Hand-over after the visit to the toy distributor.

They want a small programmable biped robot, driven by servos, for children from about eight and for school clubs. It walks, dances, boxes, kicks and cheers. It obeys spoken commands and a phone over Bluetooth, and learns a pose when a child bends its limbs by hand. They expect 30,000 a year. It is a middle-priced product, so cost matters most in whatever repeats.

What they ask for:
- 17 powered joints; where they go is up to us.
- Standing, at most 400 mm high, 200 mm wide with the arms hanging and 120 mm deep. At most 1.1 kg.
- Knees that fold at least 95 degrees, arms that lift sideways at least 140 degrees from hanging, and a kick on one leg.
- Any joint makes a quarter turn in 0.4 s unloaded.
- A 20 g prop on a 6 mm stick in each fist, at arm's length.
- A child's 20 N pull at the fist must not strip a drive.
- 7.4 V supply, 14 W average in play, 0.8 hours on a charge.
- It charges from their 12 V adapter (5.5 x 2.1 mm barrel plug) and takes a USB micro-B lead.
- The power key must stop every motor even if the software hangs.
- No child reaches the battery without a tool, but a shop can change it. The shop must also be able to change one joint's drive without soldering.
- Dry rooms only. The electric toy standard EN IEC 62115 applies.

Our side: we are a plastic toy moulder with a hand assembly line. The line works with screwdrivers, and our toolroom can't grind bores under about 3 mm.

# The design

**1. What the joints must bear**

The hardest case is a crouch on one leg with the thigh level. At the brief's 1.1 kg and a 56 mm thigh, the knee holds 1.1 × 9.81 × 0.056 = 0.60 N m. An outstretched arm needs under 0.1 N m, prop included. The abuse case is 20 N at the fist, 127 mm from the shoulder: 2.5 N m.

**2. Sharing out seventeen joints**

Each leg gets five (hip roll, hip pitch, knee, ankle pitch, ankle roll), each arm three (shoulder pitch, shoulder roll, elbow) and the neck one. Six per leg and two per arm also makes 17 and would let the hips turn, but an arm without an elbow can't guard or jab. The price is that the robot has to turn by shuffling its feet.

**3. One servo, 510,000 times a year**

A second, smaller servo for arms and neck would save weight, but would need a second set of gear and case tools. One size serves all: 35 × 19.5 × 23.2 mm over its main faces.

- The motor is a bought 13 mm coreless type, 5 mN m at stall and 13,000 rpm. At 55% efficiency, 0.60 N m needs a ratio of at least 218. A quarter turn in 0.4 s allows at most 347. Four spur stages give 263:1, so 0.72 N m at stall (taken as 0.7) and about 295 degrees a second.
- A worm would need fewer stages, but can't be driven backwards, and so would rule out teaching by hand.
- At 0.7 N m the last mesh carries 0.7 / 0.00665 = 105 N on teeth 2.8 mm wide, module 0.35. That is 107 MPa before any tooth form factor, too much for moulded plastic. The gears are case-hardened 16MnCr5, except the brass motor pinion.
- Lasting torque is 0.25 N m: the servo board folds a blocked motor back to 0.35 A.

**4. A child forces the arm**

Without relief, 2.5 N m would put about 380 N on the last teeth. A current limit does nothing when the load comes from outside, and a sacrificial gear means a repair. So a clutch sits inside the third wheel, where torque is a quarter of the output's: four 0.4 mm spring rings in a notched pocket. I estimate slip at 1.0 N m greased and 1.5 N m dry, still to be tested.

In shoulder pitch the arm then reaches a stop. Its lug bears on 6 mm², about 40 MPa at 20 N.

**5. Joints held on both sides**

A sideways pull at the fist also tilts the joint. On the servo's output shaft alone, 2.5 N m would act over the 10 mm between its ball bearing and its 2 mm tail: 250 N on each. A yoke round the servo adds an acetal bush on the far side, 27 mm from the ball bearing, and the load there falls to 94 N. Fourteen joints work this way, the two ankle rolls between ears on the shoes.

Shoulder pitch can't have a yoke inside the body. Its acetal hub runs on a 15.8 mm journal in the frame, so the servo only turns the arm. The neck carries only the light head and is overhung.

Twelve identical yokes serve the limbs. They and the thigh joiners are impact-modified PC, with a notched toughness of about 60 kJ/m²; PC-ABS has some 45 and PA6-GF30 some 15, and would break sooner in a fall. At the clutch's 1.5 N m each of the joiner's tabs carries 1.5 / 0.0155 / 2 = 48 N, or 21 MPa beside its screw hole, and this PC yields near 55. In the fourteen joints held on both sides, a wedge-shaped key on the hub seats in a drafted groove without play.

**6. Legs that fold with their leads on**

Straight links 19.5 mm deep, folded 95 degrees, leave only 13 mm between them 20 mm from the knee axis, just where the lead must bow. So thigh and shin each bow forward in the middle: the knee servo leans 28.5 degrees and the shin's yoke 29. The knee reaches 110 degrees.

**7. Feet for a kick without a balance sensor**

Each shoe is 94 × 61.5 mm. The pad's inner edge lies 22 mm from the body's centre, so the body must move further than that before a foot lifts. On a straight leg, rolling hip and ankle 14 degrees moves it 177 × (sin 5.8° + sin 8.2°) = 43 mm, well onto the pad.

**8. Battery under three servos**

Two shoulder servos and the neck servo lie side by side above a flat 56 × 46 × 16 mm pack. Stood behind the back instead, the 90 g pack would move the robot's centre of mass about 5 mm backward. The bay leaves 1.9 mm over the pack at its tightest, 12% for swelling, partly filled by foam. Frame, door and back cover are flame-retardant grades.

**9. Power, leads, radio and the stop key**

- The pack holds 7.4 × 2.0 = 14.8 Wh; 14 W for 0.8 h takes 11.2 Wh. All motors stalled draw 17 A, and the pack gives 20 A.
- Separate leads to every servo would take fifteen cores across each hip. A three-core bus from servo to servo takes three. A stalled leg draws 5 A through 5.5 A plugs.
- Leg leads run in 3 mm sleeves behind the limbs, clamped on each link so that flexing stays off the plugs. Arm leads are clamped on the upper arm, and a grommet in the back cover holds the one that enters the body.
- The power key toggles a flip-flop that works the motor supply's MOSFETs, with no software between.
- The phone talks to a bought Bluetooth module on the main board. Its antenna lies at the board's upper edge, 5 mm higher than the speaker's steel, and the board's copper, not laid out yet, must stay clear of it. Its 1 mW (0 dBm) loses 60 dB over 10 m of air, and a phone hears down to about -90 dBm, so 30 dB are left for the robot's body and the room.

**10. Making it at 30,000 a year**

- Structure and shells: injection moulded, with 0.6 degree draft on most walls and rounded inside corners where loaded walls meet. Servo housings and most brackets are PA6-GF30, yokes and thigh joiners impact-modified PC, the waist PC-ABS, shoes, hands and helmet ABS, fist liners TPE.
- Thigh joiner and shin wedge are symmetrical, so one tool for each serves both legs.
- Gears: metal injection moulded, then hardened. Bores too small for us to grind keep 0.07 to 0.08 mm of play.
- Motor pinion turned and hobbed; clutch rings stamped and hardened; sole pads, bay floor and foam die-cut.
- Bought: motors, bearings, potentiometers, gear pins, screws, connectors, battery, speaker, microphones, radio.

**11. Order of assembly**

1. Build each servo: motor, gears, tested clutch, cover, potentiometer, board, back. Shoulder hubs go on before the back closes.
2. Screw brackets under the servos' own corner screws. Glue the liners into the fists. Plug and clamp the roll servos before a yoke or shoe covers them.
3. Slide servos into yokes; fit caps, bushes and centre screws; wire each limb.
4. Lay waist and torso servos in the front frame, close the rear frame, fit the main board.
5. Add head, arms and legs, plug them in and close the back.
6. Slide the battery in from the front, plug it and screw on the chest.

Screwdrivers don't do it all: bearings, clutch rings and shoulder hubs are pressed, motors and boards soldered, and the chest plate is welded to the battery door. Our line must be equipped for this, or we buy those parts ready joined.

For service, two chest screws free the battery, and every servo unplugs as a closed unit.

**12. Check against the brief**

- 17 joints: met.
- Size: met; 346 mm high, 171 mm wide with arms hanging straight down (about 204 as drawn, with them 12 degrees out), about 96 mm deep.
- Mass: met on estimate, 0.94 kg.
- Knee 95 degrees: met, 110. Arm 140 degrees: met, 160.
- Quarter turn: met by calculation, 0.31 s.
- Kick on one leg: to be tested. Standing upright on one leg asks an estimated 0.26 N m of the hip roll, just over its lasting torque. The servo board allows more for only a second, but the kick as programmed keeps a foot up for about two. It must be made smaller and quicker, to last under a second, or the 0.35 A raised once the motor's heating is worked out.
- Prop: the torque is met. In a bare fist a 6 mm stick would have about 1.8 mm of play, so each fist has a soft liner with a 5.8 mm bore; its grip is to be tested.
- 20 N pull: stop pressure worked out; clutch setting and whole arm to be tested.
- Teaching by hand: to be tested.
- 7.4 V: met. 14 W: not shown. Walking draws an estimated 2 A, or 14.8 W, so the average in play has to be measured; if pauses don't bring it down, the gait must draw under 1.9 A. 0.8 h: met on estimate, as even steady walking takes 11.8 of the pack's 14.8 Wh.
- Adapter, USB and voice: provided, to be tested. Phone: provided, with 30 dB in hand at 10 m by calculation; its range is to be tested.
- Stop key: worked into the circuit, to be tested.
- Battery access: met. Servo change without soldering: met for the limbs, though a roll servo's yoke or shoe comes off first. For the three in the torso the frame must be opened and the battery's glued socket freed; to be tested.
- Dry rooms: met; there are no seals.
- EN IEC 62115: missed at the hip lead (see the weak spots); the rest is to be tested.
- Cost: not costed; the servo's parts come first, and must be priced before release.

Weak spots; those with a test or change named stay open until it is done:
- A yoke or thigh joiner may still break in a fall from a table, and its edges could cut a child. Drop tests have yet to show that their tougher plastic leaves nothing sharp; if they find sharp edges, both pieces must be thickened.
- Nothing senses a fall.
- The last pinion's flanks are highly pressed at peak torque and need a life test; if they pit, the last two gears must be wider.
- The first gear stage depends on closely moulded centres, to be measured on the first mouldings.
- With a thigh fully back, the yoke crowds the hip lead. A worn lead can short and burn, so a fixed stop at the hip must end the swing before they touch. This need is missed: the stop's angle, and a seat for it that bears the clutch's 1.5 N m, are to be worked out.
- Some cores bend tightly at their plugs, where they don't flex.
- The shoulder stops 118 degrees forward of hanging.

The model below doesn't have the hip stops yet. I won't release it without them, nor before the yokes and joiners have passed their drop tests.

design.py (build123d, millimetres) builds the pieces and their assembly, and ends with product, the parts list, where each made piece names the folder of its shop programs. Its other words: bodies: what moves as one, the first standing still; joins: how the copies of a body hold; joints: a tree, each at 0 in the pose drawn; flexible: thin and springy; stops: copies that meet at the end of a range; couples: gears, screws, belts and cables; cables: drawn only; order: each copy with the way it comes from, and how far; show: about six seconds of the product at work; yearly: how many are made in a year; spec: the ratings, loads, sizes and flows of such a product; drives: what moves each axis; tools: tool points with their payload; balances: it walks, flies, swims or balances; tolerances: datums, sizes and fits that matter, by piece. Part 1 of 4:

FILE: design.py
"""A 17-servo programmable toy biped. X is to the robot's left, -Y is forward, Z is up."""
import math
from collections import defaultdict
from functools import cache

from build123d import *


# Skeleton and stance. Leans are from straight down, forward positive.
HIP_X, HIP_Z, SPLAY = 17, 200, 5.8
THIGH, THIGH_LEAN, HIP_SERVO_LEAN, KNEE_SERVO_LEAN = 56, -4, 0, -28.5
SHIN, SHIN_LEAN, KNEE_YOKE_LEAN, ANKLE_SERVO_LEAN = 55, -6, 29, -28.5
SHOULDER_X, SHOULDER_Z, ARM_SPREAD, ARM_LEAN = 66.5, 293.5, 12, -9
UPPER_ARM, ELBOW_BACK, FOREARM_LEAN = 68.5, 1, 8
NECK_Z = 292.3
DRAFT, SHUT_OFF = 0.6, 3

# Servo case. Its origin is on the output axis, midway between a yoke's arms; X runs to the tail, Z to the output.
NOSE, TAIL, HALF, CASE_R = -8.5, 26.5, 9.75, 1.4
BACK, BACK_SEAM, TOP_SEAM, TOP = -13, -10.6, 5.6, 10.2
MID, CENTRE = (BACK + TOP) / 2, (NOSE + TAIL) / 2
HUMP, HUMP_HALF, HUMP_X = 12.7, 8, (6.6, 13, 21)
WINDOW_X, WINDOW = 10.5, 2.6
CORNER_IN, RECESS, RECESS_R, TAB_R = 2, 1.3, 1.8, 1.7
CORNERS = [(x, s * (HALF - CORNER_IN)) for x in (NOSE + CORNER_IN, TAIL - CORNER_IN) for s in (1, -1)]
CASE_WALL, LID, DECK, LIP = 1.1, 1, (0.7, 1.6), 0.8
CASE_SCREW, CASE_PILOT, CASE_CLEAR = (1.6, 8), 1.25, 1.8
POST_D, POST_TIP, POST_ROOT, POST_PILOT = 4.8, -14.4, -8.6, 2
# Bus connector, Molex Pico-Lock 2.0 with four places: the socket's width and height, its mouth and back, and the plug's nose and end
BUS_SOCKET, BUS_DEPTH, BUS_PLUG, BUS_PITCH, CORE_D = (12, 2), (-4.2, 3.5), (1.3, -6.2), 2, 1.2
BUS_AT, BUS_TONGUE, BUS_PLAY = (3.1, 4.9), (14.2, 9.5), 0.2
BACK_PANEL = (11, 0.15)
PEGS, PEG, PEG_BOSS, PEG_SOCKET, LIP_PLAY = [(-4.1, s * 7.9) for s in (1, -1)], (1.15, 1.2), 3.2, (1.2, 1.6), 0.15  # they locate the gear cover

# Gear train, 263:1, from the motor to the output: module, pinion, wheel
STAGES = [(0.3, 9, 46), (0.3, 11, 45), (0.3, 13, 43), (0.35, 10, 38)]
LEVELS = [(1.8, 2.55), (2.8, 3.5), (3.75, 5.9), (6.2, 9)]
SHIFT, WHEEL_ADDENDUM, FLANK_FOOT = 0.3, 0.9, 0.8  # in modules
BACKLASH, END_PLAY = (0.03, 0.03, 0.03, 0.025), 0.1  # backlash: off each gear of a stage
PIN_X = STAGES[3][0] * (STAGES[3][1] + STAGES[3][2]) / 2
PIN, PIN_FOOT, RUN, CLOSE_RUN, GEAR_NEST = (1.5, 12), -0.6, 0.08, 0.07, 7.15  # backlash and fits leave 1.5 degrees of play at the output
MOTOR_X = PIN_X + STAGES[0][0] * (STAGES[0][1] + STAGES[0][2]) / 2 - RUN / 2  # the tooth force takes up the first gear's play on its pin
MOTOR_D, MOTOR_L, MOTOR_NOSE, MOTOR_SHAFT, PINION_Z, PINION_BORE = 13, 12.5, 4.5, 1, (1.7, 3.1), 0.95
STUB_D, STUB_BORE, STUB_END, STUB_FLAT_END, STUB_FILLET, TIGHT = 1.99, 2.03, -3, -0.2, 0.2, 0.02
BEARING, BEARING_Z, JOURNAL_D, COLLAR_D, THRUST_GAP = (5, 8, 2), 9.2, 4.99, 9.9, 0.15  # MR85
SPLINE, SPLINE_Z, SPLINE_TAP, SPLINE_DRILL = (20, 4.4, 4.9), (12.3, 15.3), 4.4, 5.6
COLLAR_TOP = SPLINE_Z[0] - THRUST_GAP  # the hub bears here when the shaft is pushed in
CLUTCH_RINGS, CLUTCH_T, CLUTCH_FLOOR, CLUTCH_R, CLUTCH_POCKET, CLUTCH_HUB, CLUTCH_SHAFT = 4, 0.4, 4.25, 5.1, 5.25, 2.25, (3.2, 2.6)
NOTCHES, NOTCH_WIDTH, NOTCH_DEPTH, NOTCH_RAMP = 12, 1.4, 0.2, 65
LOBE, LOBE_PRELOAD, LOBE_NOSE, LOBE_BACK = 0.15, 0.08, 0.15, 3.8  # its height in the notch, its preload, and two radii
SPRING_SWEEP, SPRING_WIDTHS = (-3, 98), (0.6, 1.15, 1.35)  # an arm's inner edge, and its width at tip, middle and root
SPRING_BLEND, SPRING_EYE, SPRING_BACK, SPRING_SPOKE = (2.8, 48), 132, (-10, 159), 202  # the root's radius and turn, and bearings on hub and rim
POT_HALF, POT_Z, POT_ROTOR, POT_BORE, POT_FLAT, POT_LEGS = 5.5, (-3, -0.7), 5, 2, 0.6, [(-4.9, y) for y in (-2.5, 0, 2.5)]
SERVO_BOARD, SERVO_BOARD_Z, SERVO_BOARD_T, BOARD_EAR = (-7, 9.7, 8.4), -6.4, 0.8, (10.7, 12)
MOTOR_PADS, WIRE_HOLE, MOTOR_TAG_Z, POT_RESTS = [(8.4, -3.4), (8.4, -1.4)], 0.8, -10, (-2.5, 1.9)

# Yoke, hub, caps and bush. A yoke's origin is on the joint's axis; X runs out of its mouth.
YOKE_REACH, YOKE_BASE, YOKE_HALF, YOKE_IN, YOKE_OUT = 20.5, 4.2, 10, 14.8, 19.2
YOKE_CORNER, YOKE_EDGE, YOKE_RELIEF = 4.5, 1.6, 1.5
HUB_D, HUB_FOOT, HUB_SKIRT = 12, 10.7, 10.3
HUB_KEY_END, CAP_GATE_X = 8, 3.2
# The shoulder's hub, in its servo's coordinates: its journal, its flange, and the reach and half angle of the stop lug
SHOULDER_SEAT, SHOULDER_JOURNAL, SHOULDER_FLANGE, SHOULDER_FLANGE_Z, SHOULDER_LUG = 16.8, 15.8, 17.2, (13, 15.1), (11.7, 40)
SHOULDER_SWING, NECK_SWING, OVERRUN = 115, 80, 3  # each way from home, and on to the stop
KEY_W, KEY_L, KEY_H, KEY_SCREWS, KEY_SEAT = 9, 18, 1.6, (-6, 6), 2
CAP_W, CAP_L, CAP_T, CAP_PEG, CAP_RING = 9.8, 18, 1.6, 8.7, 8.2
BUSH_D, BUSH_FLANGE, BUSH_WELL, CAP_WELL = 6.8, (8, 0.9), (5.2, 2.1), (5.6, 1.4)
FIT, TURNING, LEAD_IN = 0.1, 0.2, 0.3
PILOT, CLEAR, HEAD_ROOM, BOSS = 1.6, 2.2, 4.4, 4.8  # for 2 mm tapping screws

# Brackets and hand, in the coordinates of the servo that they sit on.
PLATE_T, JOINER_T, BRACKET_WALL, SEAT_WALL, WEDGE_WALL, WEDGE_PILOT = 2.75, 2.5, 1.5, 2.4, 3.9, 3
DROP = HALF + PLATE_T + YOKE_REACH
LINK_END, LINK_FRONT = UPPER_ARM - YOKE_REACH, -8.5
LINK_SLOT = (43, 1.8, 6)
CLAMP_X, CLAMP, CLAMP_GROOVES, CLAMP_SQUEEZE = 35, (6, 16, 4.4), 4.6, 0.4
WRAP_D, WRAP_RIB, WRAP_PITCH, BUNDLE_D = 3.6, 1.6, 2.8, 2.6
# The legs' leads: their sleeve, and their clamp's grooves, ends and screw seat, counted from its screw
SLEEVE_D, LEG_GROOVES, LEG_CLAMP_ENDS, LEG_CLAMP_SEAT = 3, (-8.4, -4.2, 4.2), (-11, 6.8), 2.6
LEG_LEAD_HIGH = (SLEEVE_D - CLAMP_SQUEEZE) / 2
CASE_CLAMP_X, CASE_CLAMP_RIB = 21.5, (3.6, 6)
FIN_X, FIN_Y, FIN_SCREW_Z, FIN_GUSSET = (-6.3, -2.5), (10.3, 16.7), 21.4, (8, 24)  # the roll plate's seat for a clamp
CHEEK, WEDGE_SLOTS = (8.8, 22.3, 7.3, 1), (4.6, 1, 6.8)  # the cheek's ends, edge and thickness; the slots' length, height and pitch
CUFF_END, CUFF_Z, HAND_Z = 34.5, (-13.8, 11), (-10, -3.8)
HAND = [(33, 7), (38, 7.5), (46, 10.5), (58.5, 10.5)]
FINGERS = [(58.3, -3.8), (58.3, 7.2), (49.5, 11), (44.8, 7.8), (46.8, 4.8), (49.9, 6.8), (54.2, 4.8), (54.2, -3.8)]
THUMB = [(40, -1), (45, -3.8), (47.6, 4.6), (44.6, 7.6), (42, 4.5)]
FIST_HALF, PALM_END, PALM_HALF, PALM_T = 10, 45, 7, 4.2
SPINE, PALM_SCREWS = (42.5, 56.5, 5, 1.8), (-3.5, 3.5)
# The fist's liner, and the size and place of its bore for a prop's 6 mm stick
LINER, LINER_BORE = [(45.2, -3.6), (54.15, -3.6), (54.15, 4.7), (49.9, 6.7), (47.6, 4.5)], (5.8, (50.35, 0.3))

# Foot. Its origin is on the floor under the ankle's roll axis; X runs outward.
PAD_T, SOLE_TOP, SHOE_WALL = 1, 4.5, 1.8
# Sections: z, inner, outer, toe, heel, and the radii at inner toe, outer toe, outer heel and inner heel
SHOE = [(SOLE_TOP, -13, 48.5, -51, 43, 16, 30, 26, 13), (9.5, -12.9, 47.7, -49.9, 41.8, 16, 30, 26, 13),
        (13.4, -12.7, 45.5, -46.2, 38.6, 15, 29, 25, 12.5), (17.2, -12.4, 41.8, -39.8, 33.6, 13, 26, 23, 11.5),
        (20.4, -11.6, 37, -31.4, 27.4, 10, 21, 18, 9.5), (22.8, -10, 31.8, -21, 20.5, 6, 11, 10, 6)]
WELL, WELL_R, WELL_FOOT, WELL_SILL, EAR_R = (-11, 30), 1, 9, 17, 9.1
COVE_SECTIONS, COVE_SUNK = 60, 0.08  # the rounding under the dome, and how far its edges lie in the walls
SOLE_SCREWS, SOLE_BOSS_TOP, SOLE_RIBS = [(-3, -34), (27, -31), (25, 23), (-4, 25)], 6, (-20, 14)

# Torso.
WAIST_Z, WAIST_WALL, WAIST_R = (HIP_Z + YOKE_REACH, 254.3), 2.2, 4.5
WAIST = [(220.5, 24, -19.6, 13), (232, 24.6, -21.4, 13.3), (244, 26.2, -23.3, 13.7), (256.1, 28.6, -25.2, 14)]  # z, half width, front, back
FLANGE, FLANGE_T = 2, 1.6
BELLY, BELLY_T = [(21.7, 252), (21.7, 246.5), (12, 238.7), (7.5, 223.3)], 1.2
MIC_X, MIC_Z, MIC_D, MIC_SCOOP = 17.3, 233, 4.5, (10, 7, 0.4)
BELLY_GATE_Z, BELLY_GATE_ROOM = 224.6, 2.4
FRAME = [(34.5, WAIST_Z[1]), (34.5, 260), (38.5, 261), (38.5, 305.2), (14, 306.8)]
FRAME_CORNERS = [1, 0, 2.5, 4, 60]
FRAME_FRONT, FRAME_REAR, FRAME_WALL, FRAME_EDGE, RIB = 32, 18, 1.8, 2.2, 1.4
COLLAR_X, COLLAR_HALF, COLLAR_RIM, NECK_RING, NECK_BORE = 43.6, 11.5, (2.2, 1.3), (12, 308.4), 20.6
COLLAR_REACH, COLLAR_LIP, COLLAR_SLOT, NECK_SLOT = 20.6, 45.8, (1, 7, 0.6), (5, 303, 304.6, 0.7)
NECK_STOP, NECK_LUG = (15.5, 3, 308.6), (12.9, 307.1)
SHOULDER_SERVO_X = SHOULDER_X - YOKE_REACH - SHOULDER_SEAT
FRAME_GRIP, FRAME_SEAT, SEAT = 8, 2, 1.6
BACK_CORNER, COVER_CORNER, WINDOW_R, BOSS_ROOT = 0.7, 0.4, 1.1, 0.5  # radii; the first two clear the edges of a servo's back and gear cover
POST_GROOVE, NECK_RIB_X, ARM_RIB_X = (2.8, 5), 3, 28.4  # the groove under the neck servo's post, and the ribs that the servos' ends meet
FRAME_SCREWS = [(s * x, z) for x, z in ((13, 300.5), (32.8, 263.6)) for s in (1, -1)]
# The bay leaves the pack 12% of its thickness to swell by
BATTERY, FLOOR_T, BAY_HALF, BAY_TOP, BAY_WALL, SIDE_ROOM_Z = (56, 46, 16), 0.8, 28.9, 276.7, 1.1, 268
BATTERY_AT = (0, FRAME_REAR - FRAME_WALL - BATTERY[1] / 2, WAIST[-1][0] + FLANGE_T + FLOOR_T)
FOAM, FOAM_TOP_X, FOAM_DOOR_AT = (30, 12, 3), 14, (-9, 267)
# Battery connector, AMASS MR30: width and thickness, the lengths of socket, nose and grip, and the pitch
MR30, MR30_LENGTHS, MR30_PITCH, MR30_AT = (12, 5.2), (12, 6, 7), 3.5, (-16, 283)
# Sections: y, tilt, then half width and height at the top, shoulder, flank and bottom corners
CHEST = [(-32, 0, 27.5, 305.5, 38, 298, 36, 264.5, 25, 254.3), (-34.6, 2, 27.3, 304, 37.3, 297.2, 35.3, 264.8, 24.6, 254.5),
         (-37.5, 5, 27, 300.3, 35.2, 295, 33.2, 265, 23.6, 254.9), (-39.8, 7.5, 26.6, 296.8, 33, 292.5, 31, 265.3, 22.6, 255.4),
         (-40.8, 8.5, 25.6, 294.2, 31, 290.4, 29, 265.6, 21.6, 256.3)]
CHEST_NOTCH, SHELL = (15.5, 12, 302.6), 1.8
DOOR_SCREWS, DOOR_BOSS_END = [(s * 31.3, 257.2) for s in (1, -1)], 26.3
DOOR_EAR, DOOR_SILL = [(26, 256.6), (27.5, 254.5), (34.3, 254.5), (34.3, 260), (30, 262)], 262
DOOR_PLATE, DOOR_POST, DOOR_BAR = (-25, 7, 275.5), (21, 30), (-24, 291.3, 295)
DOOR_HOOKS, HOOK, DOOR_STUDS, STUD = (-20, 20), (6, 1.5, 2), [(-19, 259.5), (3, 259.5), (25.5, 268), (25.5, 286), (-11, 293.1)], (3.4, 1.6)
BACK_COVER = [(18, 0, 31, 305, 37.6, 299, 37.6, 262, 31, 254.6), (27, 0, 30.8, 304.6, 37.3, 298.7, 37.3, 262.3, 30.8, 255),
              (35, 0, 30.2, 303.6, 36.5, 298, 36.5, 263, 30.2, 256), (40, 0, 29, 301.8, 35, 296.6, 35, 264.4, 29, 257.8),
              (43, 0, 26.5, 298.5, 32, 294, 32, 267, 26.5, 261)]
MAIN_BOARD, MAIN_BOARD_AT, MAIN_BOARD_T = (64, 43), (0, 22, 279.5), 1.6
BOARD_NOTCH = (19.8, 2)
BOARD_SCREWS = [(s * x, z) for x, z in ((17.9, 270.2), (19, 297.8)) for s in (1, -1)]
COVER_SCREWS, COVER_SEAT = [(x, z) for x in (-28.4, 28.4) for z in (265.4, 294)], 22
SPEAKER, SPEAKER_AT, BUTTON_AT, JACK_AT = (28, 4.5), (0, 277), (-17.5, 289.5), (17.5, 289.5)
SWITCH, PLUNGER, STROKE = (6, 3.5), (3.5, 17), 0.25
BUTTON_D, BUTTON_Z, BUTTON_EARS, BUTTON_GRIP, BUTTON_DISH = 8, (14.5, 18.9), (16, 17), 0.3, (11, 0.9)  # 0.5 below the cover
JACK, JACK_BORE, JACK_LEGS, JACK_HOLE, USB = (9.6, 17), (5.7, 2.1, 9), [(-2.5, 0), (2.5, 0)], 1.5, (7.4, 5, 2.5)
PIPE, PIPE_AT = (2.9, 15.9), (27.5, 288)
CRUSH, CRUSH_RIB = 0.2, 0.6
ARM_LEAD_Y, ARM_LEAD_Z, LEG_LEAD_X, MIC_LEAD_X = 26.5, 274.5, 12.2, 21.9
GROMMET, GROMMET_X, GROMMET_FLANGE, GROMMET_SLIT = (6, 11.5), (35.2, 37.8), 1.1, 1.2
LUG_AT, LUG_FOOT, LUG_WALL, LEG_NOTCH = (17, 23.2, 247.5), 243.5, 1.6, (8, 8)  # the rear frame's seats for the legs' clamps
LEAD_WINDOW, MIC_WINDOW = (22.5, 35.8, 268.4), (MIC_LEAD_X - 3.3, MIC_LEAD_X + 3.3, 256.2, 261.6)  # plugs pass them
# JST headers: pitch, length beyond the end pins, depth above and below the pins, height, pin, hole
PH, XH = (2, 1.95, 1.7, 2.8, 6, 0.5, 0.75), (2.5, 2.45, 2.35, 3.4, 7, 0.64, 0.95)
PLUG_HEAD = 2
# Sockets on the main board: kind, series, pins, and place as seen from behind
SOCKETS = {"torso": ("Branch", XH, 3, -26.3, 4.1), "left arm": ("Branch", XH, 3, -21.5, -2.8), "right arm": ("Branch", XH, 3, 21.5, -2.8),
           "lamp": ("Small", PH, 2, -12.4, -2.8), "speaker": ("Small", PH, 2, 12.4, -2.8),
           "left microphone": ("Small", PH, 2, -11.4, -8.4), "right microphone": ("Small", PH, 2, 11.4, -8.4)}
LEG_SOCKETS = {"left leg": (-LEG_LEAD_X, -16.4), "right leg": (LEG_LEAD_X, -16.4)}
BATTERY_LANDS, BATTERY_HOLES = [(29.8, 1.3), (26.4, 1.3), (23.6, 1.3)], (1.6, 1.6, 0.8)  # plus, minus, thermistor
BATTERY_CORES = (1.8, 1.8, 1)
# Bluetooth module: size, length of its antenna, and place as seen from behind
RADIO, RADIO_ANTENNA, RADIO_AT = (10, 16, 2.2), 4.5, (0, 13.3)

# Head. Sections: z, half width, front, back.
HELMET = [(309, 13.8, -19.2, 14), (313, 16.4, -21, 18.8), (319, 18.3, -23.2, 21.8), (325, 19.4, -25.2, 23.3), (331, 20, -27, 24)]
CROWN = [(331, 20, -27, 24), (335.4, 19.6, -26.1, 23.6), (339.4, 18.8, -24.6, 22.6), (342.7, 17.3, -22, 20.6), (344.9, 14.6, -17.6, 17), (346, 10, -11, 11)]
HEAD_FULL, HEAD_WALL, VISOR_T, VISOR_END = 0.76, 1.5, 1.3, -5
FACE = [(-6.5, 332), (-10, 321), (-24, 316), (-40, 316), (-40, 332)]
CHIN_HALF, STRIP, STRIP_Z = 10.6, (28, 1.8), 326.3
LAMP_BOARD, LAMP_BOARD_AT, LAMP_SCREWS = (24, 11, 1), (0, -11.5, 322.6), [(-8.5, -9), (8.5, -9)]
LAMP_SOCKET, LAMP_LEAD_Y, LAMP_WINDOW = (0, 2.8), 9, (-3.2, 3.2, 7.6, 12.4)
CROWN_SCREWS, CROWN_SCREW_Z, CROWN_LUG = (-6.5, 6.5), 326.5, (13.4, 17.6)


def plate(x0, x1, y0, y1, r=0):
    with BuildSketch() as sketch:
        with Locations(((x0 + x1) / 2, (y0 + y1) / 2)):
            RectangleRounded(abs(x1 - x0), abs(y1 - y0), r) if r else Rectangle(abs(x1 - x0), abs(y1 - y0))
    return sketch.sketch


def discs(d, spots=((0, 0),)):
    with BuildSketch() as sketch:
        with Locations(*spots):
            Circle(d / 2)
    return sketch.sketch


def oval(length, width, at=(0, 0), angle=0):
    with BuildSketch() as sketch:
        with Locations(at):
            SlotOverall(length, width, rotation=angle)
    return sketch.sketch


def outline(points, r=0):
    """A polygon; r is one corner radius, or one for each corner."""
    radii = list(r) if isinstance(r, (list, tuple)) else [r] * len(points)
    corners = list(zip(points, radii))
    if sum(a[0] * b[1] - a[1] * b[0] for a, b in zip(points, [*points[1:], points[0]])) < 0:
        corners.reverse()
    with BuildSketch() as sketch:
        Polygon(*[point for point, _ in corners], align=None)
        for point, radius in corners:
            if radius:
                fillet(sketch.vertices().sort_by_distance((*point, 0))[0], radius)
    return sketch.sketch


def both(points):
    """A half outline and its mirror image in X."""
    return [*points, *[(-x, y) for x, y in reversed(points)]]


def handed(s, points, r=0):
    """An outline given for the left side, on the side s."""
    return outline([(s * x, y) for x, y in points], r)


def polar(r, degrees):
    return r * math.cos(math.radians(degrees)), r * math.sin(math.radians(degrees))


def pad(sketch, start, end, draft=0, on=Plane.XY, mode=Mode.ADD):
    """Extrudes a sketch from one level of a plane to another, narrowing by the draft."""
    extrude(on.offset(start) * sketch, amount=abs(end - start), dir=on.z_dir * math.copysign(1, end - start), taper=draft, mode=mode)


def pocket(sketch, start, end, draft=0, on=Plane.XY):
    pad(sketch, start, end, draft, on, Mode.SUBTRACT)


def hollow(sketch, start, end, wall, on=Plane.XY):
    """A drafted pocket whose inside corners, between its sides and along its floor, are rounded with half the wall."""
    for face in sketch.faces():
        edges = face.outer_wire().order_edges()
        corners = [a @ 1 for a, b in zip(edges, [*edges[1:], edges[0]]) if (a % 1).cross(b % 0).dot(face.normal_at()) > 0.1]
        with BuildPart() as room:
            pad(face, 0, end - start)
            draft(room.faces() - room.faces().filter_by(Plane.XY), Plane.XY if end > start else -Plane.XY, DRAFT)
            _, *upright, floor = room.edges().group_by(Axis.Z, reverse=end < start)
            upright = ShapeList(edge for level in upright for edge in level)
            fillet(floor + [upright.sort_by_distance(at)[0] for at in corners], wall / 2)
        add(on.offset(start) * room.part, mode=Mode.SUBTRACT)


def lead_in(d, mouth, way, at=(0, 0), on=Plane.XY):
    """Chamfers a bore's mouth."""
    pocket(discs(d + 2 * LEAD_IN, [at]), mouth, mouth + way * LEAD_IN, 45, on)


def pilots(spots, start, end, on=Plane.XY):
    """Cored holes for 2 mm tapping screws."""
    pocket(discs(PILOT, spots), start, end, DRAFT, on)


def lean(depth, draft=DRAFT):
    """What the draft takes from a wall of this depth."""
    return abs(depth) * math.tan(math.radians(draft))


FRONT = Plane.XZ  # sketches in x and z; levels count forward
SIDE = Plane.YZ  # sketches in y and z; levels are x


# ---- The servo

def case_outline(inset=0):
    return plate(NOSE + inset, TAIL - inset, inset - HALF, HALF - inset, max(CASE_R - inset, 0.5))


def case_room(boss_r, inset=CASE_WALL):
    """The inside of the case, less its corner bosses."""
    with BuildSketch() as room:
        add(case_outline(inset))
        add(discs(2 * boss_r, CORNERS), mode=Mode.SUBTRACT)
    return room.sketch


def gear_room(boss_r):
    """The same over the deck, less the pegs' bosses."""
    with BuildSketch() as room:
        add(case_room(boss_r))
        add(discs(PEG_BOSS, PEGS), mode=Mode.SUBTRACT)
    return room.sketch


def corner(x, y, r, out_x=0.0, out_y=0.0):
    """The patch from a corner screw out to the case's edges: a recess in a cover, or a bracket's tab."""
    sx, sy = math.copysign(1, x - CENTRE), math.copysign(1, y)
    x0, x1, y0, y1 = x - sx * r, x + sx * (CORNER_IN + out_x), y - sy * r, y + sy * (CORNER_IN + out_y)
    return outline([(x0, y0), (x1, y0), (x1, y1), (x0, y1)], [r, 0, 0, 0])


SOCKET_Z = (SERVO_BOARD_Z - BUS_SOCKET[1], SERVO_BOARD_Z + SERVO_BOARD_T + BUS_SOCKET[1])
TONGUE_X = (BUS_AT[0] - BUS_TONGUE[0] / 2, BUS_AT[0] + BUS_TONGUE[0] / 2)


def board_rests(reach):
    """Three places at which the case and its back hold the board; reach: how far they go into the walls."""
    inner = HALF - CASE_WALL + reach
    return [plate(NOSE + CASE_WALL - reach, SERVO_BOARD[0] + 0.7, -1.5, 1.5), *[plate(*BOARD_EAR, s * (HALF - CASE_WALL - 1.4), s * inner) for s in (1, -1)]]


@cache
def make_servo_case():
    """The bus sockets look out of its +Y side."""
    below, above = DECK
    inner, nub, (rib, rib_edge) = HALF - CASE_WALL, WINDOW / 2 - LIP_PLAY, CASE_CLAMP_RIB
    ledges = [plate(WINDOW_X - 6, WINDOW_X + 6, s * (inner - LIP - 0.1), s * HALF) for s in (1, -1)]  # they carry the lips
    over_deck = gear_room(CORNER_IN + 0.1) - ledges
    with BuildPart() as case:
        pad(case_outline(), TOP_SEAM, BACK_SEAM, DRAFT)
        hollow(case_room(CORNER_IN + 0.1, CASE_WALL + 0.05), BACK_SEAM, below, CASE_WALL)
        hollow(over_deck, TOP_SEAM, above, CASE_WALL)
        pad(discs(PEG[0], PEGS), TOP_SEAM, TOP_SEAM + PEG[1] - LEAD_IN)
        pad(discs(PEG[0], PEGS), TOP_SEAM + PEG[1] - LEAD_IN, TOP_SEAM + PEG[1], 30)
        pad(discs(POT_BORE + 2), below, POT_Z[1])
        pad(discs(PIN[0] + 1.7, [(PIN_X, 0)]), below, PIN_FOOT - LID)
        pad(discs(PIN[0] + 1.8, [(PIN_X, 0)]), above, LEVELS[0][0] - END_PLAY)
        pad(plate(-2.2, 0.4, -2, 2, 0.6), above, LEVELS[1][0] - END_PLAY)  # carries the second gear
        for s in (1, -1):
            pad(plate(WINDOW_X - 3, WINDOW_X + 3, s * (inner - LIP - 0.1), s * (inner - LIP_PLAY)), TOP_SEAM, TOP_SEAM + WINDOW + 0.3)
            pad(plate(WINDOW_X - nub, WINDOW_X + nub, s * (inner - 0.2), s * (inner + 0.4)), TOP_SEAM, TOP_SEAM + WINDOW - LIP_PLAY)
            pad(plate(-4.5, 4.5, s * (POT_HALF + FIT), s * (POT_HALF + FIT + LIP)), below, POT_Z[0] + 0.8)
            for x in POT_RESTS:
                pad(plate(x - 0.55, x + 0.55, s * (POT_HALF - 2.3), s * (POT_HALF + 2 * FIT)), below, POT_Z[1])  # the potentiometer's seat
        for angle, wall in ((90, inner), (180, -NOSE - CASE_WALL), (270, inner)):  # they nest the second gear until its axle comes
            nest = [(GEAR_NEST, above), (wall + 0.2, above), (wall + 0.2, LEVELS[1][1]), (GEAR_NEST + LEAD_IN, LEVELS[1][1]), (GEAR_NEST, LEVELS[1][1] - LEAD_IN)]
            pad(outline(nest), -0.6, 0.6, on=FRONT.rotated((0, 0, angle)))
        for rest in board_rests(0.3):
            pad(rest, below, SERVO_BOARD_Z + SERVO_BOARD_T, DRAFT)
        pad(plate(CASE_CLAMP_X - rib / 2, CASE_CLAMP_X + rib / 2, rib_edge, inner + 0.2), below, MID - rib / 2, DRAFT)  # takes a leg clamp's screw
        pocket(discs(PILOT, [(CASE_CLAMP_X, MID)]), -HALF, -rib_edge, on=FRONT)
        pocket(discs(STUB_BORE), POT_Z[1], above)  # reamed
        pocket(discs(STUB_BORE + 2 * TURNING), above, LEVELS[1][0])
        pocket(discs(PIN[0], [(PIN_X, 0)]), PIN_FOOT, TOP_SEAM)
        pocket(discs(MOTOR_NOSE + 0.04, [(MOTOR_X, 0)]), below, above)
        pocket(discs(CASE_PILOT, CORNERS), BACK_SEAM, TOP_SEAM)
        pocket(plate(TONGUE_X[0] - BUS_PLAY, TONGUE_X[1] + BUS_PLAY, inner - 0.5, HALF + 1), BACK_SEAM, SOCKET_Z[1] + FIT, DRAFT)
    return case.part


@cache
def make_mirrored_case():
    """For the servos whose other side is to the rear; the same board lies in it turned over."""
    with BuildPart() as case:
        add(make_servo_case())
        mirror(about=Plane.XZ, mode=Mode.REPLACE)
    return case.part


def hump(inset):
    """The raised back of the gear cover, over the gear pin."""
    start, ridge, end = HUMP_X
    with BuildPart() as part:
        pad(plate(start + inset, end - inset, inset - HUMP_HALF, HUMP_HALF - inset, 1.4), TOP - inset, HUMP - inset, 8)
        split(bisect_by=Plane((end - inset, 0, TOP - inset + 0.1), (0, 1, 0), (HUMP - TOP, 0, end - ridge)), keep=Keep.BOTTOM)
    return part.part


@cache
def make_gear_cover():
    with BuildPart() as cover:
        pad(case_outline(), TOP_SEAM, TOP, DRAFT)
        add(hump(0))
        pocket(gear_room(RECESS_R + 0.85), TOP_SEAM, TOP - LID, DRAFT)
        for socket in (discs(PEG_SOCKET[0], PEGS[:1]), oval(PEG_SOCKET[1], PEG_SOCKET[0], PEGS[1], 90)):
            pocket(socket, TOP_SEAM, TOP_SEAM + PEG[1] + 0.3)
        add(hump(LID), mode=Mode.SUBTRACT)
        pad(discs(COLLAR_D), TOP, COLLAR_TOP)
        pad(plate(HUMP_X[0] + 0.2, PIN_X + 1.7, -1.7, 1.7, 1), TOP - LID, HUMP - 0.5)
        pocket(discs(PIN[0] + 0.02, [(PIN_X, 0)]), TOP - LID, PIN_FOOT + PIN[1] + 0.2)
        lead_in(PIN[0], TOP - LID, 1, (PIN_X, 0))
        pocket(discs(BEARING[1] - 0.06), TOP - LID, BEARING_Z + BEARING[2])
        lead_in(BEARING[1], TOP - LID, 1)
        pocket(discs(BEARING[1] - 1.1), BEARING_Z, COLLAR_TOP)
        for x, y in CORNERS:
            pocket(corner(x, y, RECESS_R, 1, 1), TOP, TOP - RECESS)
        pocket(discs(CASE_CLEAR, CORNERS), TOP_SEAM, TOP)
        pocket(plate(WINDOW_X - WINDOW / 2, WINDOW_X + WINDOW / 2, -HALF - 1, HALF + 1), TOP_SEAM, TOP_SEAM + WINDOW)
    return cover.part


@cache
def make_servo_back():
    inset = lean(TOP_SEAM - BACK_SEAM)
    floor, inner = BACK + LID, HALF - CASE_WALL - 0.1
    with BuildPart() as back:
        pad(case_outline(inset), BACK_SEAM, BACK, DRAFT)
        pad(discs(2 * BACK_PANEL[0]) & case_outline(inset + 0.6), BACK, BACK - BACK_PANEL[1])
        pocket(case_room(RECESS_R + 0.85), BACK_SEAM, floor)
        pad(discs(MOTOR_D + 1.8, [(MOTOR_X, 0)]), floor, BACK_SEAM)
        pocket(discs(MOTOR_D + FIT, [(MOTOR_X, 0)]), BACK_SEAM, floor)
        pad(discs(POST_D), POST_TIP, POST_ROOT)
        for foot, rest in zip(board_rests(0.1), board_rests(-0.1)):
            pad(foot, floor, BACK_SEAM)
            pad(rest, BACK_SEAM, SERVO_BOARD_Z - FIT, DRAFT)
        for s in (1, -1):  # a lip locates the back, and closes the notch under the sockets
            pad(plate(TONGUE_X[0] + 0.4, BOARD_EAR[0] + 0.2, s * (inner - 1), s * (inner + 0.2)), floor, BACK_SEAM)
            pad(plate(TONGUE_X[0] + 0.4, BOARD_EAR[0] + 0.2, s * (inner - 1), s * (inner - 0.05)), BACK_SEAM, SOCKET_Z[0] - FIT)
        pocket(discs(POST_PILOT), POST_TIP, POST_ROOT)
        for x, y in CORNERS:
            pocket(corner(x, y, RECESS_R, 1, 1), BACK - BACK_PANEL[1], BACK + RECESS)
        pocket(discs(CASE_CLEAR, CORNERS), BACK, BACK_SEAM)
    return back.part


def teeth(module, count, shift, backlash, addendum):
    """A 20 degree involute spur gear with a tooth on +X; one arc rounds each root from flank to flank."""
    pressure, pitch = math.radians(20), module * count / 2
    base, foot, tip = pitch * math.cos(pressure), pitch + module * (shift - FLANK_FOOT), pitch + module * (shift + addendum)

    def half(r):
        roll = math.acos(min(base / r, 1))
        thick = (math.pi / 2 + 2 * shift * math.tan(pressure) - backlash / module) / count
        return math.degrees(thick + math.tan(pressure) - pressure - math.tan(roll) + roll)

    start, step, edges = max(base, foot), 360 / count, []
    flank = (tip, (start + tip) / 2, start)
    for k in range(count):
        edges.append(Edge.make_line(polar(tip, k * step - half(tip)), polar(tip, k * step + half(tip))))
        for side in (-1, 1):
            edges.append(Edge.make_three_point_arc(*[polar(r, k * step + side * half(r)) for r in flank]))
            if foot < start:
                edges.append(Edge.make_line(*[polar(r, k * step + side * half(start)) for r in (start, foot)]))
        edges.append(Edge.make_tangent_arc(edges[-1] @ 1, edges[-1] % 1, polar(foot, (k + 1) * step - half(start))))
    with BuildSketch() as sketch:
        make_face(edges)
    return sketch.sketch


def pinion(stage):
    return teeth(STAGES[stage][0], STAGES[stage][1], SHIFT, BACKLASH[stage], 1)


def wheel(stage):
    return teeth(STAGES[stage][0], STAGES[stage][2], -SHIFT, BACKLASH[stage], WHEEL_ADDENDUM)


def flats(d, across):
    """A circle with two flats along X."""
    with BuildSketch() as sketch:
        Circle(d / 2)
        Rectangle(d + 1, across, mode=Mode.INTERSECT)
    return sketch.sketch


def spline(grow=0.0):
    count, root, tip = SPLINE
    step = 360 / count
    return outline([polar(d / 2 + grow, (k + part) * step) for k in range(count) for d, part in ((tip, -0.12), (tip, 0.12), (root, 0.4), (root, 0.6))])


@cache
def make_motor_pinion():
    with BuildPart() as gear:
        pad(pinion(0), *PINION_Z)
        pocket(discs(PINION_BORE), *PINION_Z)
    return gear.part


@cache
def make_first_gear():
    with BuildPart() as gear:
        pad(wheel(0), *LEVELS[0])
        pad(pinion(1), LEVELS[0][1], LEVELS[2][0] - END_PLAY)
        pocket(discs(PIN[0] + RUN), LEVELS[0][0], LEVELS[2][0])
    return gear.part


@cache
def make_second_gear():
    with BuildPart() as gear:
        pad(wheel(1), *LEVELS[1])
        pad(pinion(2), LEVELS[1][1], LEVELS[3][0] - END_PLAY)
        pocket(discs(STUB_D + RUN), LEVELS[1][0], LEVELS[3][0])
        lead_in(STUB_D + RUN, LEVELS[3][0] - END_PLAY, -1)
    return gear.part


NOTCH_MOUTH = math.sqrt(CLUTCH_POCKET ** 2 - NOTCH_WIDTH ** 2 / 4)


def on_ramp(depth, side=1, out=0.0):
    """A point on a notch's flank, so deep from its mouth."""
    return NOTCH_MOUTH + depth + out, side * (NOTCH_WIDTH / 2 - depth / math.tan(math.radians(NOTCH_RAMP)))


@cache
def make_clutch_wheel():
    with BuildPart() as gear:
        pad(wheel(2), *LEVELS[2])
        with BuildSketch(Plane.XY.offset(CLUTCH_FLOOR)):
            Circle(CLUTCH_POCKET)
            with PolarLocations(0, NOTCHES):
                Polygon(on_ramp(-0.2, -1), on_ramp(NOTCH_DEPTH, -1), on_ramp(NOTCH_DEPTH), on_ramp(-0.2), align=None)
        extrude(amount=LEVELS[2][1] - CLUTCH_FLOOR, mode=Mode.SUBTRACT)
        pocket(discs(2 * CLUTCH_POCKET + LEAD_IN), LEVELS[2][1], LEVELS[2][1] - LEAD_IN, 45)
        pocket(discs(CLUTCH_SHAFT[1] + 0.04), *LEVELS[2])
    return gear.part


def clutch_arm():
    """A leaf that tapers to its tip, so that it is evenly stressed, and sweeps into the hub on a long blend and a round eye."""
    (start, end), (tip, spoke) = SPRING_SWEEP, SPRING_BACK
    with BuildSketch() as arm:
        with BuildLine():
            outer = ThreePointArc(*[polar(CLUTCH_R, angle) for angle in (tip, end, spoke)])
            inner = ThreePointArc(*[polar(CLUTCH_R - width, angle) for width, angle in zip(SPRING_WIDTHS, (start, (start + end) / 2, end))])
            blend = JernArc(inner @ 1, inner % 1, *SPRING_BLEND)
            eye = TangentArc(blend @ 1, polar(CLUTCH_HUB, SPRING_EYE), tangent=blend % 1)
            Polyline(eye @ 1, (0, 0), polar(CLUTCH_HUB, SPRING_SPOKE), outer @ 1)
            Line(outer @ 0, inner @ 0)
        make_face()
    return arm.sketch


def clutch_lobe():
    """A hook: steep toward the root, where a load draws the arm in, and flat toward the tip, where a load would wedge it."""
    nose, heel = on_ramp(LOBE, 1, LOBE_PRELOAD), on_ramp(0, -1, LOBE_PRELOAD)
    with BuildSketch() as lobe:
        with BuildLine():
            RadiusArc(nose, heel, LOBE_BACK)
            Polyline(heel, polar(CLUTCH_R, SPRING_BACK[0]), (CLUTCH_R - 0.2, 0), on_ramp(-0.5, 1, LOBE_PRELOAD), nose)
        make_face()
        fillet(lobe.vertices().sort_by(Axis.X)[-1], LOBE_NOSE)
    return lobe.sketch


@cache
def make_clutch_ring():
    """Drawn free, with its lobes a little into the wheel. Four lie in each wheel, every other one turned over, so that two hook each way.
    Greased (friction 0.05) the output slips at 1 N m, with 1070 MPa in the arms; dry (0.2) at 1.5 N m, with 1250 MPa.
    It is hardened and tempered to 50 HRC after blanking, and then yields at about 1550 MPa."""
    arm, lobe = clutch_arm(), clutch_lobe()
    with BuildPart() as ring:
        with BuildSketch():
            Circle(CLUTCH_HUB)
            with PolarLocations(0, 2):
                add(arm)
                add(lobe)
            add(flats(*[size - TIGHT for size in CLUTCH_SHAFT]), rotation=90, mode=Mode.SUBTRACT)
        extrude(amount=CLUTCH_T)
    return ring.part


@cache
def make_clutch_pinion():
    """The rings are pressed on its flats, and their lobes keep the wheel on: the clutch goes into the servo as one."""
    with BuildPart() as gear:
        pad(pinion(3), LEVELS[2][1], TOP - LID - END_PLAY)
        pad(Rot(0, 0, 90) * flats(*CLUTCH_SHAFT), CLUTCH_FLOOR + 0.15, LEVELS[2][1])
        pad(Rot(0, 0, 90) * flats(*CLUTCH_SHAFT), CLUTCH_FLOOR + 0.15, CLUTCH_FLOOR, 30)
        pad(discs(CLUTCH_SHAFT[1] - 0.02), CLUTCH_FLOOR + 0.15, LEVELS[2][0] + 0.15)
        pad(discs(CLUTCH_SHAFT[1] - 0.02), LEVELS[2][0] + 0.15, LEVELS[2][0], 30)
        pocket(discs(PIN[0] + CLOSE_RUN), LEVELS[2][0], TOP)
    return gear.part


@cache
def make_output_gear():
    with BuildPart() as gear:
        pad(wheel(3), *LEVELS[3])
        pad(discs(BEARING[0] + 1), LEVELS[3][1], BEARING_Z)
        pad(discs(JOURNAL_D), BEARING_Z, SPLINE_Z[0] - 0.6)
        pad(discs(JOURNAL_D), SPLINE_Z[0] - 0.6, SPLINE_Z[0] - 0.3, 45)
        pad(spline(), SPLINE_Z[0] - 0.6, SPLINE_Z[1])
        pad(discs(STUB_D), LEVELS[3][0], STUB_END)
        chamfer(gear.edges().group_by(Axis.Z)[0], LEAD_IN)
        fillet(gear.edges().filter_by(GeomType.CIRCLE).filter_by(lambda edge: math.isclose(edge.radius, STUB_D / 2)).sort_by(Axis.Z)[-1], STUB_FILLET)
        pocket(plate(POT_FLAT, STUB_D, -STUB_D, STUB_D), STUB_END, STUB_FLAT_END)  # slides in the potentiometer's 2 mm D hole, and only turns it
        pocket(discs(2), SPLINE_Z[1], SPLINE_Z[1] - SPLINE_TAP)  # M2
        pocket(discs(1.6), SPLINE_Z[1], SPLINE_Z[1] - SPLINE_DRILL)
    return gear.part


def key_half(x):
    """A hub's key is a wedge, with the draft of the groove that it slides into."""
    return KEY_W / 2 + x * lean(1)


def hub_key(play=0.0):
    """Round at the end that leads into a yoke's groove."""
    back, end = -HUB_D, HUB_KEY_END + play
    flanks = [(x, key_half(x) + play / 2) for x in (back, end)]
    with BuildSketch() as sketch:
        add(outline([*flanks, *[(x, -y) for x, y in reversed(flanks)]], [0, 1, 1, 0]))
        add(discs(HUB_D + play) + plate(0, 2 * end, -HUB_D, HUB_D), mode=Mode.INTERSECT)
    return sketch.sketch


@cache
def make_hub():
    with BuildPart() as hub:
        pad(discs(HUB_D), YOKE_IN, HUB_FOOT, DRAFT)
        pad(hub_key(), YOKE_IN, YOKE_IN + KEY_H)
        pocket(discs(2.2, [(CAP_GATE_X + 0.1, 0)]), YOKE_IN + KEY_H, YOKE_IN + KEY_H - 0.6)  # room for the drive cap's gate
        pocket(discs(HUB_SKIRT), HUB_FOOT, SPLINE_Z[0])
        pocket(spline(0.02), *SPLINE_Z)
        lead_in(SPLINE[2], SPLINE_Z[0], 1)
        pocket(discs(CLEAR), SPLINE_Z[1], YOKE_IN + KEY_H)
    return hub.part


@cache
def make_shoulder_hub():
    """Its journal and flange run in the frame's collar and carry the arm, so that the servo only turns it.
    Its lug meets the stop on 6 mm2, which takes 40 MPa from 20 N at the fist"""
    (low, high), (reach, half) = SHOULDER_FLANGE_Z, SHOULDER_LUG
    with BuildPart() as hub:
        key(Plane((0, 0, SHOULDER_SEAT), (0, 1, 0), (0, 0, 1)), 0)
        pad(discs(SHOULDER_JOURNAL), high, SHOULDER_SEAT + KEY_H, mode=Mode.INTERSECT)
        pad(discs(SHOULDER_JOURNAL), high, SHOULDER_SEAT)
        pad(discs(SHOULDER_FLANGE) + (outline([(0, 0), polar(2 * reach, -half), polar(2 * reach, half)]) & discs(2 * reach)), low, high)
        pad(discs(HUB_D), low, HUB_FOOT, DRAFT)
        pocket(discs(HUB_SKIRT), HUB_FOOT, SPLINE_Z[0])
        pocket(spline(-TIGHT / 2), *SPLINE_Z)
        lead_in(SPLINE[2], SPLINE_Z[0], 1)
        pocket(discs(PILOT, [(x, 0) for x in KEY_SCREWS]), SHOULDER_SEAT + KEY_H, low + 0.8)
    return hub.part


@cache
def make_servo_board():
    x0, x1, half = SERVO_BOARD
    (t0, t1), tongue, ear = TONGUE_X, BUS_TONGUE[1], BOARD_EAR[1]
    side = [(x0, 5.3), (t0, 5.3), (t0, half), (ear, half), (ear, 5.2), (x1, 3)]
    socket_side = [*side[:2], (t0, tongue), (t1, tongue), (t1, half), *side[3:]]
    with BuildPart() as board:
        pad(outline([*socket_side, *[(x, -y) for x, y in reversed(side)]], 0.5), 0, SERVO_BOARD_T)
        pocket(discs(WIRE_HOLE, POT_LEGS + MOTOR_PADS), 0, SERVO_BOARD_T)
    return board.part

def bus_mouth():
    """The section of a bus plug's nose, with its key on one side."""
    wide, high = BUS_SOCKET
    return outline([(0.8 - wide / 2, 0.25), (wide / 2 - 1.4, 0.25), (wide / 2 - 0.8, 0.85), (wide / 2 - 0.8, high - 0.25), (0.8 - wide / 2, high - 0.25)])


@cache
def make_bus_socket():
    """Its mouth is at -Y."""
    (wide, high), (mouth, back) = BUS_SOCKET, BUS_DEPTH
    with BuildPart() as socket:
        pad(plate(-wide / 2, wide / 2, mouth, back), 0, high)
        pocket(bus_mouth(), -mouth, -BUS_PLUG[0], on=FRONT)
    return socket.part


@cache
def make_bus_plug():
    (wide, high), (nose, end) = BUS_SOCKET, BUS_PLUG
    with BuildPart() as plug:
        pad(bus_mouth(), -end, LEAD_IN - nose, on=FRONT)
        pad(bus_mouth(), LEAD_IN - nose, -nose, 30, FRONT)
        pad(plate(0.4 - wide / 2, wide / 2 - 0.4, end, BUS_DEPTH[0] - FIT), 0.05, high - 0.05)
    return plug.part


@cache
def make_motor():
    with BuildPart() as motor:
        pad(discs(MOTOR_D), -MOTOR_L, 0)
        chamfer(motor.edges().filter_by(GeomType.CIRCLE), LEAD_IN)
        pad(discs(MOTOR_NOSE), 0, 0.8)
        pocket(discs(MOTOR_SHAFT + 0.06), 0.8, 2 - MOTOR_L)
    return motor.part


@cache
def make_motor_shaft():
    with BuildPart() as shaft:
        pad(discs(MOTOR_SHAFT), 2.1 - MOTOR_L, PINION_Z[1] - DECK[0])
    return shaft.part


@cache
def make_potentiometer():
    with BuildPart() as pot:
        pad(plate(-POT_HALF, POT_HALF, -POT_HALF, POT_HALF, 1), *POT_Z)
        pad(discs(0.7, POT_LEGS), POT_Z[0], SERVO_BOARD_Z - 0.6)
        pocket(discs(POT_ROTOR + FIT), POT_Z[0] + 0.3, POT_Z[1])
        pocket(discs(POT_ROTOR - 1.6), *POT_Z)
    return pot.part


@cache
def make_potentiometer_rotor():
    with BuildPart() as rotor:
        with BuildSketch(Plane.XY.offset(POT_Z[0] + 0.35)):
            Circle(POT_ROTOR / 2)
            Circle(POT_BORE / 2, mode=Mode.SUBTRACT)
            add(plate(POT_FLAT, POT_BORE / 2 + 0.2, -1, 1))
        extrude(amount=POT_Z[1] - POT_Z[0] - 0.4)
    return rotor.part


@cache
def make_ring(bore, outside, width):
    with BuildPart() as ring:
        pad(discs(outside), 0, width)
        pocket(discs(bore), 0, width)
    return ring.part


@cache
def make_pin(d, length):
    with BuildPart() as pin:
        pad(discs(d), 0, length)
        chamfer(pin.edges().filter_by(GeomType.CIRCLE), d / 10)
    return pin.part


@cache
def make_screw(d, length, tapping=True):
    """A cross-recessed pan head screw; the shank points to -Z."""
    head, high = (1.9 * d, 0.83 * d) if tapping else (2 * d, 0.8 * d)
    tip, point = (0.1 * d, 0.8 * d) if tapping else (0.38 * d, 0.12 * d)
    with BuildPart() as screw:
        section = [(0, -length), (tip, -length), (d / 2, point - length), (d / 2, 0), (head / 2, 0), (head / 2, 0.55 * high), (0.33 * head, high), (0, high)]
        revolve(FRONT * outline(section), Axis.Z)
        pocket(plate(-0.5 * d, 0.5 * d, -0.11 * d, 0.11 * d), high, 0.45 * high)
        pocket(plate(-0.11 * d, 0.11 * d, -0.5 * d, 0.5 * d), high, 0.45 * high)
    return screw.part


# ---- Yokes and what goes in them

CAP_AT = ((CAP_W - CAP_L) / 2, 0)
CAP_FLOOR = YOKE_OUT - CAP_T


def hub_groove(s=1):
    """The way that a hub's key slides in along X, until it wedges on both flanks; s is the side."""
    back, mouth, floor = -(HUB_D + FIT) / 2, YOKE_HALF + 1, YOKE_IN + KEY_H
    sides = [(x, key_half(x) + play) for x, play in ((back, -TIGHT / 2), (HUB_KEY_END - 1, -TIGHT / 2), (mouth, 0.6))]
    with BuildPart() as groove:
        with BuildSketch(Plane.XY.offset(s * (YOKE_IN - 0.5))):
            add(outline([*sides, *[(x, -y) for x, y in reversed(sides)]]))
            add(discs(-2 * back) + plate(0, mouth, -mouth, mouth), mode=Mode.INTERSECT)
        extrude(amount=s * (KEY_H + 1))
        split(bisect_by=Plane((back, 0, s * floor), (0, 1, 0), (-lean(1), 0, s)), keep=Keep.BOTTOM)
    return groove.part


@cache
def make_yoke():
    inside = YOKE_BASE - YOKE_REACH
    with BuildPart() as yoke:
        half = YOKE_HALF + lean(YOKE_REACH / 2)
        end = YOKE_HALF - lean(YOKE_REACH / 2)
        with BuildSketch(Plane.XY.offset(-YOKE_OUT)):
            with BuildLine():
                Polyline(polar(end, 90 - DRAFT), (-YOKE_REACH, half), (-YOKE_REACH, -half), polar(end, DRAFT - 90))
                ThreePointArc(polar(end, DRAFT - 90), (end, 0), polar(end, 90 - DRAFT))
            make_face()
        extrude(amount=2 * YOKE_OUT)
        fillet(yoke.edges().filter_by(Axis.Y).group_by(Axis.X)[0], YOKE_CORNER)
        seams = yoke.edges().filter_by(Axis.Y) + yoke.edges().filter_by(Axis.Z).group_by(Axis.X)[-1]
        fillet([edge for edge in yoke.edges() if edge not in seams], YOKE_EDGE)
        gap, wide = YOKE_IN - lean(inside), YOKE_IN + lean(YOKE_HALF + 1)
        pocket(outline([(inside, -gap), (YOKE_HALF + 1, -wide), (YOKE_HALF + 1, wide), (inside, gap)], [1, 0, 0, 1]), -half - 1, half + 1, on=FRONT)
        for s in (1, -1):
            # the relief lets a servo swing 30 degrees past square
            pocket(outline([(inside + 0.5, s * (half - YOKE_RELIEF - 0.5)), (inside + 0.5, s * (half + 1)), (inside - YOKE_RELIEF - 1, s * (half + 1))]),
                   1 - gap, gap - 1)
            pocket(oval(CAP_L + FIT, CAP_W + FIT, CAP_AT), s * YOKE_OUT, s * CAP_FLOOR)
            add(hub_groove(s), mode=Mode.SUBTRACT)
        pocket(discs(CAP_PEG + FIT), -YOKE_OUT, YOKE_OUT)
        holes = [(0, z) for z in (0, *KEY_SCREWS)]
        pocket(plate(-(KEY_W + FIT) / 2, (KEY_W + FIT) / 2, -(KEY_L + FIT) / 2, (KEY_L + FIT) / 2, 2), -YOKE_REACH, KEY_H - YOKE_REACH, on=SIDE)
        pocket(discs(HEAD_ROOM, holes), inside, KEY_H + KEY_SEAT - YOKE_REACH, on=SIDE)
        pocket(discs(CLEAR, holes), inside, -YOKE_REACH, on=SIDE)
    return yoke.part


@cache
def make_drive_cap():
    """Its peg stops just short of the hub, so that the screw clamps the yoke's arm between the two."""
    with BuildPart() as cap:
        pad(oval(CAP_L, CAP_W, CAP_AT), CAP_FLOOR, YOKE_OUT)
        pad(discs(CAP_PEG), CAP_FLOOR, YOKE_IN + KEY_H + FIT)
        chamfer(cap.edges().group_by(Axis.Z)[0], LEAD_IN)
        pocket(discs(CAP_WELL[0]), YOKE_OUT, YOKE_OUT - CAP_WELL[1])
        pocket(discs(CLEAR), YOKE_IN, YOKE_OUT)
    return cap.part


@cache
def make_idler_cap():
    with BuildPart() as cap:
        pad(oval(CAP_L, CAP_W, CAP_AT), -CAP_FLOOR, -YOKE_OUT)
        pad(discs(CAP_PEG), -CAP_FLOOR, -YOKE_IN - 0.5)
        pocket(discs(CAP_RING), -YOKE_OUT, BUSH_FLANGE[1] + END_PLAY - YOKE_OUT)
        pocket(discs(BUSH_D + TURNING), -YOKE_OUT, -YOKE_IN)
    return cap.part


@cache
def make_idler_bush():
    """The joint's second bearing, on the servo's back; it shares tilting loads with the ball bearing."""
    with BuildPart() as bush:
        pad(discs(BUSH_D), -YOKE_OUT, BACK - 0.2)
        chamfer(bush.edges().group_by(Axis.Z)[-1], 0.2)
        pad(discs(BUSH_FLANGE[0]), -YOKE_OUT, BUSH_FLANGE[1] - YOKE_OUT)
        pocket(discs(BUSH_WELL[0]), -YOKE_OUT, BUSH_WELL[1] - YOKE_OUT)
        pocket(discs(POST_D + FIT), BACK, POST_TIP)
        pocket(discs(2.7), -YOKE_OUT, BACK)
    return bush.part


# ---- Brackets

def leg_frame(down, forward, angle):
    """A place in the plane of a leg: X down, Y forward, Z inward."""
    return Pos(down, forward) * Rot(0, 0, angle)


KNEE_AT = polar(THIGH, THIGH_LEAN)
ANKLE_AT = tuple(a + b for a, b in zip(KNEE_AT, polar(SHIN, SHIN_LEAN)))
KNEE_IN_THIGH = Rot(0, 0, -HIP_SERVO_LEAN) * leg_frame(*KNEE_AT, KNEE_SERVO_LEAN + 180)
YOKE_IN_SHIN = leg_frame(*ANKLE_AT, ANKLE_SERVO_LEAN + 180).inverse() * leg_frame(*KNEE_AT, KNEE_YOKE_LEAN + 180)
WEDGE_SEAT = Plane(YOKE_IN_SHIN * Location(SIDE.offset(-YOKE_REACH)) * Pos(0, MID))
PLATE_SEAT = Plane((CENTRE, HALF + PLATE_T, 0), (0, 0, 1), (0, 1, 0))
LINK_SEAT = Plane((LINK_END, 0, ELBOW_BACK), (0, 0, 1), (1, 0, 0))


def flat_point(place, x, y):
    point = (place * Pos(x, y)).position
    return point.X, point.Y


def tabs(corners, out_x=0.0, out_y=0.0, on=Plane.XY):
    """Tabs that lie in a servo's corner recesses, under its screws."""
    for floor, face in ((BACK + RECESS, BACK), (TOP - RECESS, TOP)):
        for x, y in corners:
            pad(corner(x, y, TAB_R, out_x, out_y), floor, face, on=on)
        pocket(discs(CASE_CLEAR, corners), floor, face, on=on)


def key(seat, depth):
    """The key that a yoke's base sits on, with the pilots for its two screws."""
    pad(plate(-KEY_W / 2, KEY_W / 2, -KEY_L / 2, KEY_L / 2, 2), 0, KEY_H - LEAD_IN - 0.05, on=seat)
    pad(plate(-KEY_W / 2, KEY_W / 2, -KEY_L / 2, KEY_L / 2, 2), KEY_H - LEAD_IN - 0.05, KEY_H - 0.05, 45, on=seat)
    pocket(plate(-3, 3, -3.4, 3.4, 1), KEY_H, 0, on=seat)
    pocket(discs(PILOT, [(0, y) for y in KEY_SCREWS]), KEY_H, -depth, on=seat)


def cheek_outline():
    """The roll plate's lip over the servo's back."""
    start, end, edge, _ = CHEEK
    return outline([(start, edge), (end, edge), (end, HALF + PLATE_T), (start, HALF + PLATE_T)], [1.5, 1.5, 0, 0])


@cache
def make_roll_plate():
    """Its fin stands behind the servo's nose, and carries a leg clamp beside the limb that swings over it."""
    (seat, back), (low, high), (foot, tip), top = FIN_X, FIN_Y, FIN_GUSSET, HALF + PLATE_T
    near, far = (FIN_SCREW_Z + end for end in LEG_CLAMP_ENDS)
    with BuildPart() as part:
        pad(plate(NOSE, TAIL, HALF, top), BACK, TOP)
        fillet(part.edges().filter_by(Axis.Z).group_by(Axis.Y)[-1], 0.8)
        pad(cheek_outline(), BACK, BACK - CHEEK[-1])
        pocket(plate(NOSE, TAIL, 0, HALF), BACK, BACK - FIT)
        tabs(CORNERS[::2], out_y=1)
        key(PLATE_SEAT, PLATE_T)
        pad(outline([(seat, TOP), (foot, TOP), (back, tip), (seat, tip)]), -low, -top, on=FRONT)
        pad(plate(seat - 1, back, near, far), -low, -high, DRAFT, FRONT)
        pocket(plate(NOSE, seat, TOP, far), -low, -high, on=FRONT)  # a square seat
        pocket(outline([(low, TOP), (low + lean(far - TOP), far), (low, far)]), NOSE, TAIL, on=SIDE)  # draft for the tabs' slide
        pocket(discs(PILOT, [((low + high) / 2, FIN_SCREW_Z)]), seat, back, on=SIDE)
    return part.part


@cache
def make_mirrored_plate():
    with BuildPart() as part:
        add(make_roll_plate())
        mirror(about=Plane.XZ, mode=Mode.REPLACE)
    return part.part


def joiner_core():
    return plate(4.4, HALF - BRACKET_WALL, BACK + BRACKET_WALL + RECESS, TOP - BRACKET_WALL - RECESS, 1)


@cache
def make_thigh_joiner():
    knee = lambda x, y: flat_point(KNEE_IN_THIGH, x, y)
    (ax, ay), (bx, by) = knee(TAIL + JOINER_T, -HALF), knee(TAIL + JOINER_T, HALF)
    crotch = (ax + (bx - ax) * (HALF - ay) / (by - ay), HALF)
    profile = outline([(TAIL - 1, HALF), (TAIL - 1, -HALF), (TAIL + JOINER_T, -HALF), (TAIL + JOINER_T, knee(TAIL - 1, HALF)[1]), knee(TAIL - 2, HALF - 2),
                       knee(TAIL - 1, -HALF), (ax, ay), crotch])
    with BuildPart() as joiner:
        pad(profile, MID, TOP, DRAFT)
        pad(profile, MID, BACK, DRAFT)
        pocket(plate(0, TAIL, -HALF - 1, HALF + 1), BACK, TOP)
        pocket(plate(0, TAIL, -HALF - 1, HALF), BACK, TOP, on=Plane(KNEE_IN_THIGH))
        for place in (Plane.XY, Plane(KNEE_IN_THIGH)):
            tabs(CORNERS[2:], out_x=0.8, out_y=-0.15, on=place)
        pocket(joiner_core(), TAIL, TAIL + 3, on=SIDE)
    return joiner.part


def wedge_outline():
    """The shin wedge from the side, 1 mm over at the servo and at the yoke."""
    knee = lambda x, y: flat_point(YOKE_IN_SHIN, x, y)
    (ax, ay), (bx, by) = knee(1 - YOKE_REACH, -YOKE_HALF), knee(-YOKE_REACH, -YOKE_HALF)
    shin = (ax + (bx - ax) * (-HALF - ay) / (by - ay), -HALF)
    heel = knee(1 - YOKE_REACH, YOKE_HALF)
    return [(TAIL - 1, -HALF), shin, (ax, ay), heel, (TAIL - 1, max(HALF, heel[1]))]


def wedge_room():
    """The hollow, drawn out along the yoke's seat."""
    with BuildPart() as room:
        section = plate(-2 * YOKE_REACH, -YOKE_REACH - WEDGE_WALL, BACK + BRACKET_WALL, TOP - BRACKET_WALL, 1)
        pad(section, -2 * YOKE_HALF, YOKE_HALF - BRACKET_WALL, DRAFT, Plane(YOKE_IN_SHIN * Location(FRONT)))
        pad(plate(TAIL, 2 * TAIL, BRACKET_WALL - HALF, 2 * HALF), BACK, TOP, mode=Mode.INTERSECT)
    return room.part
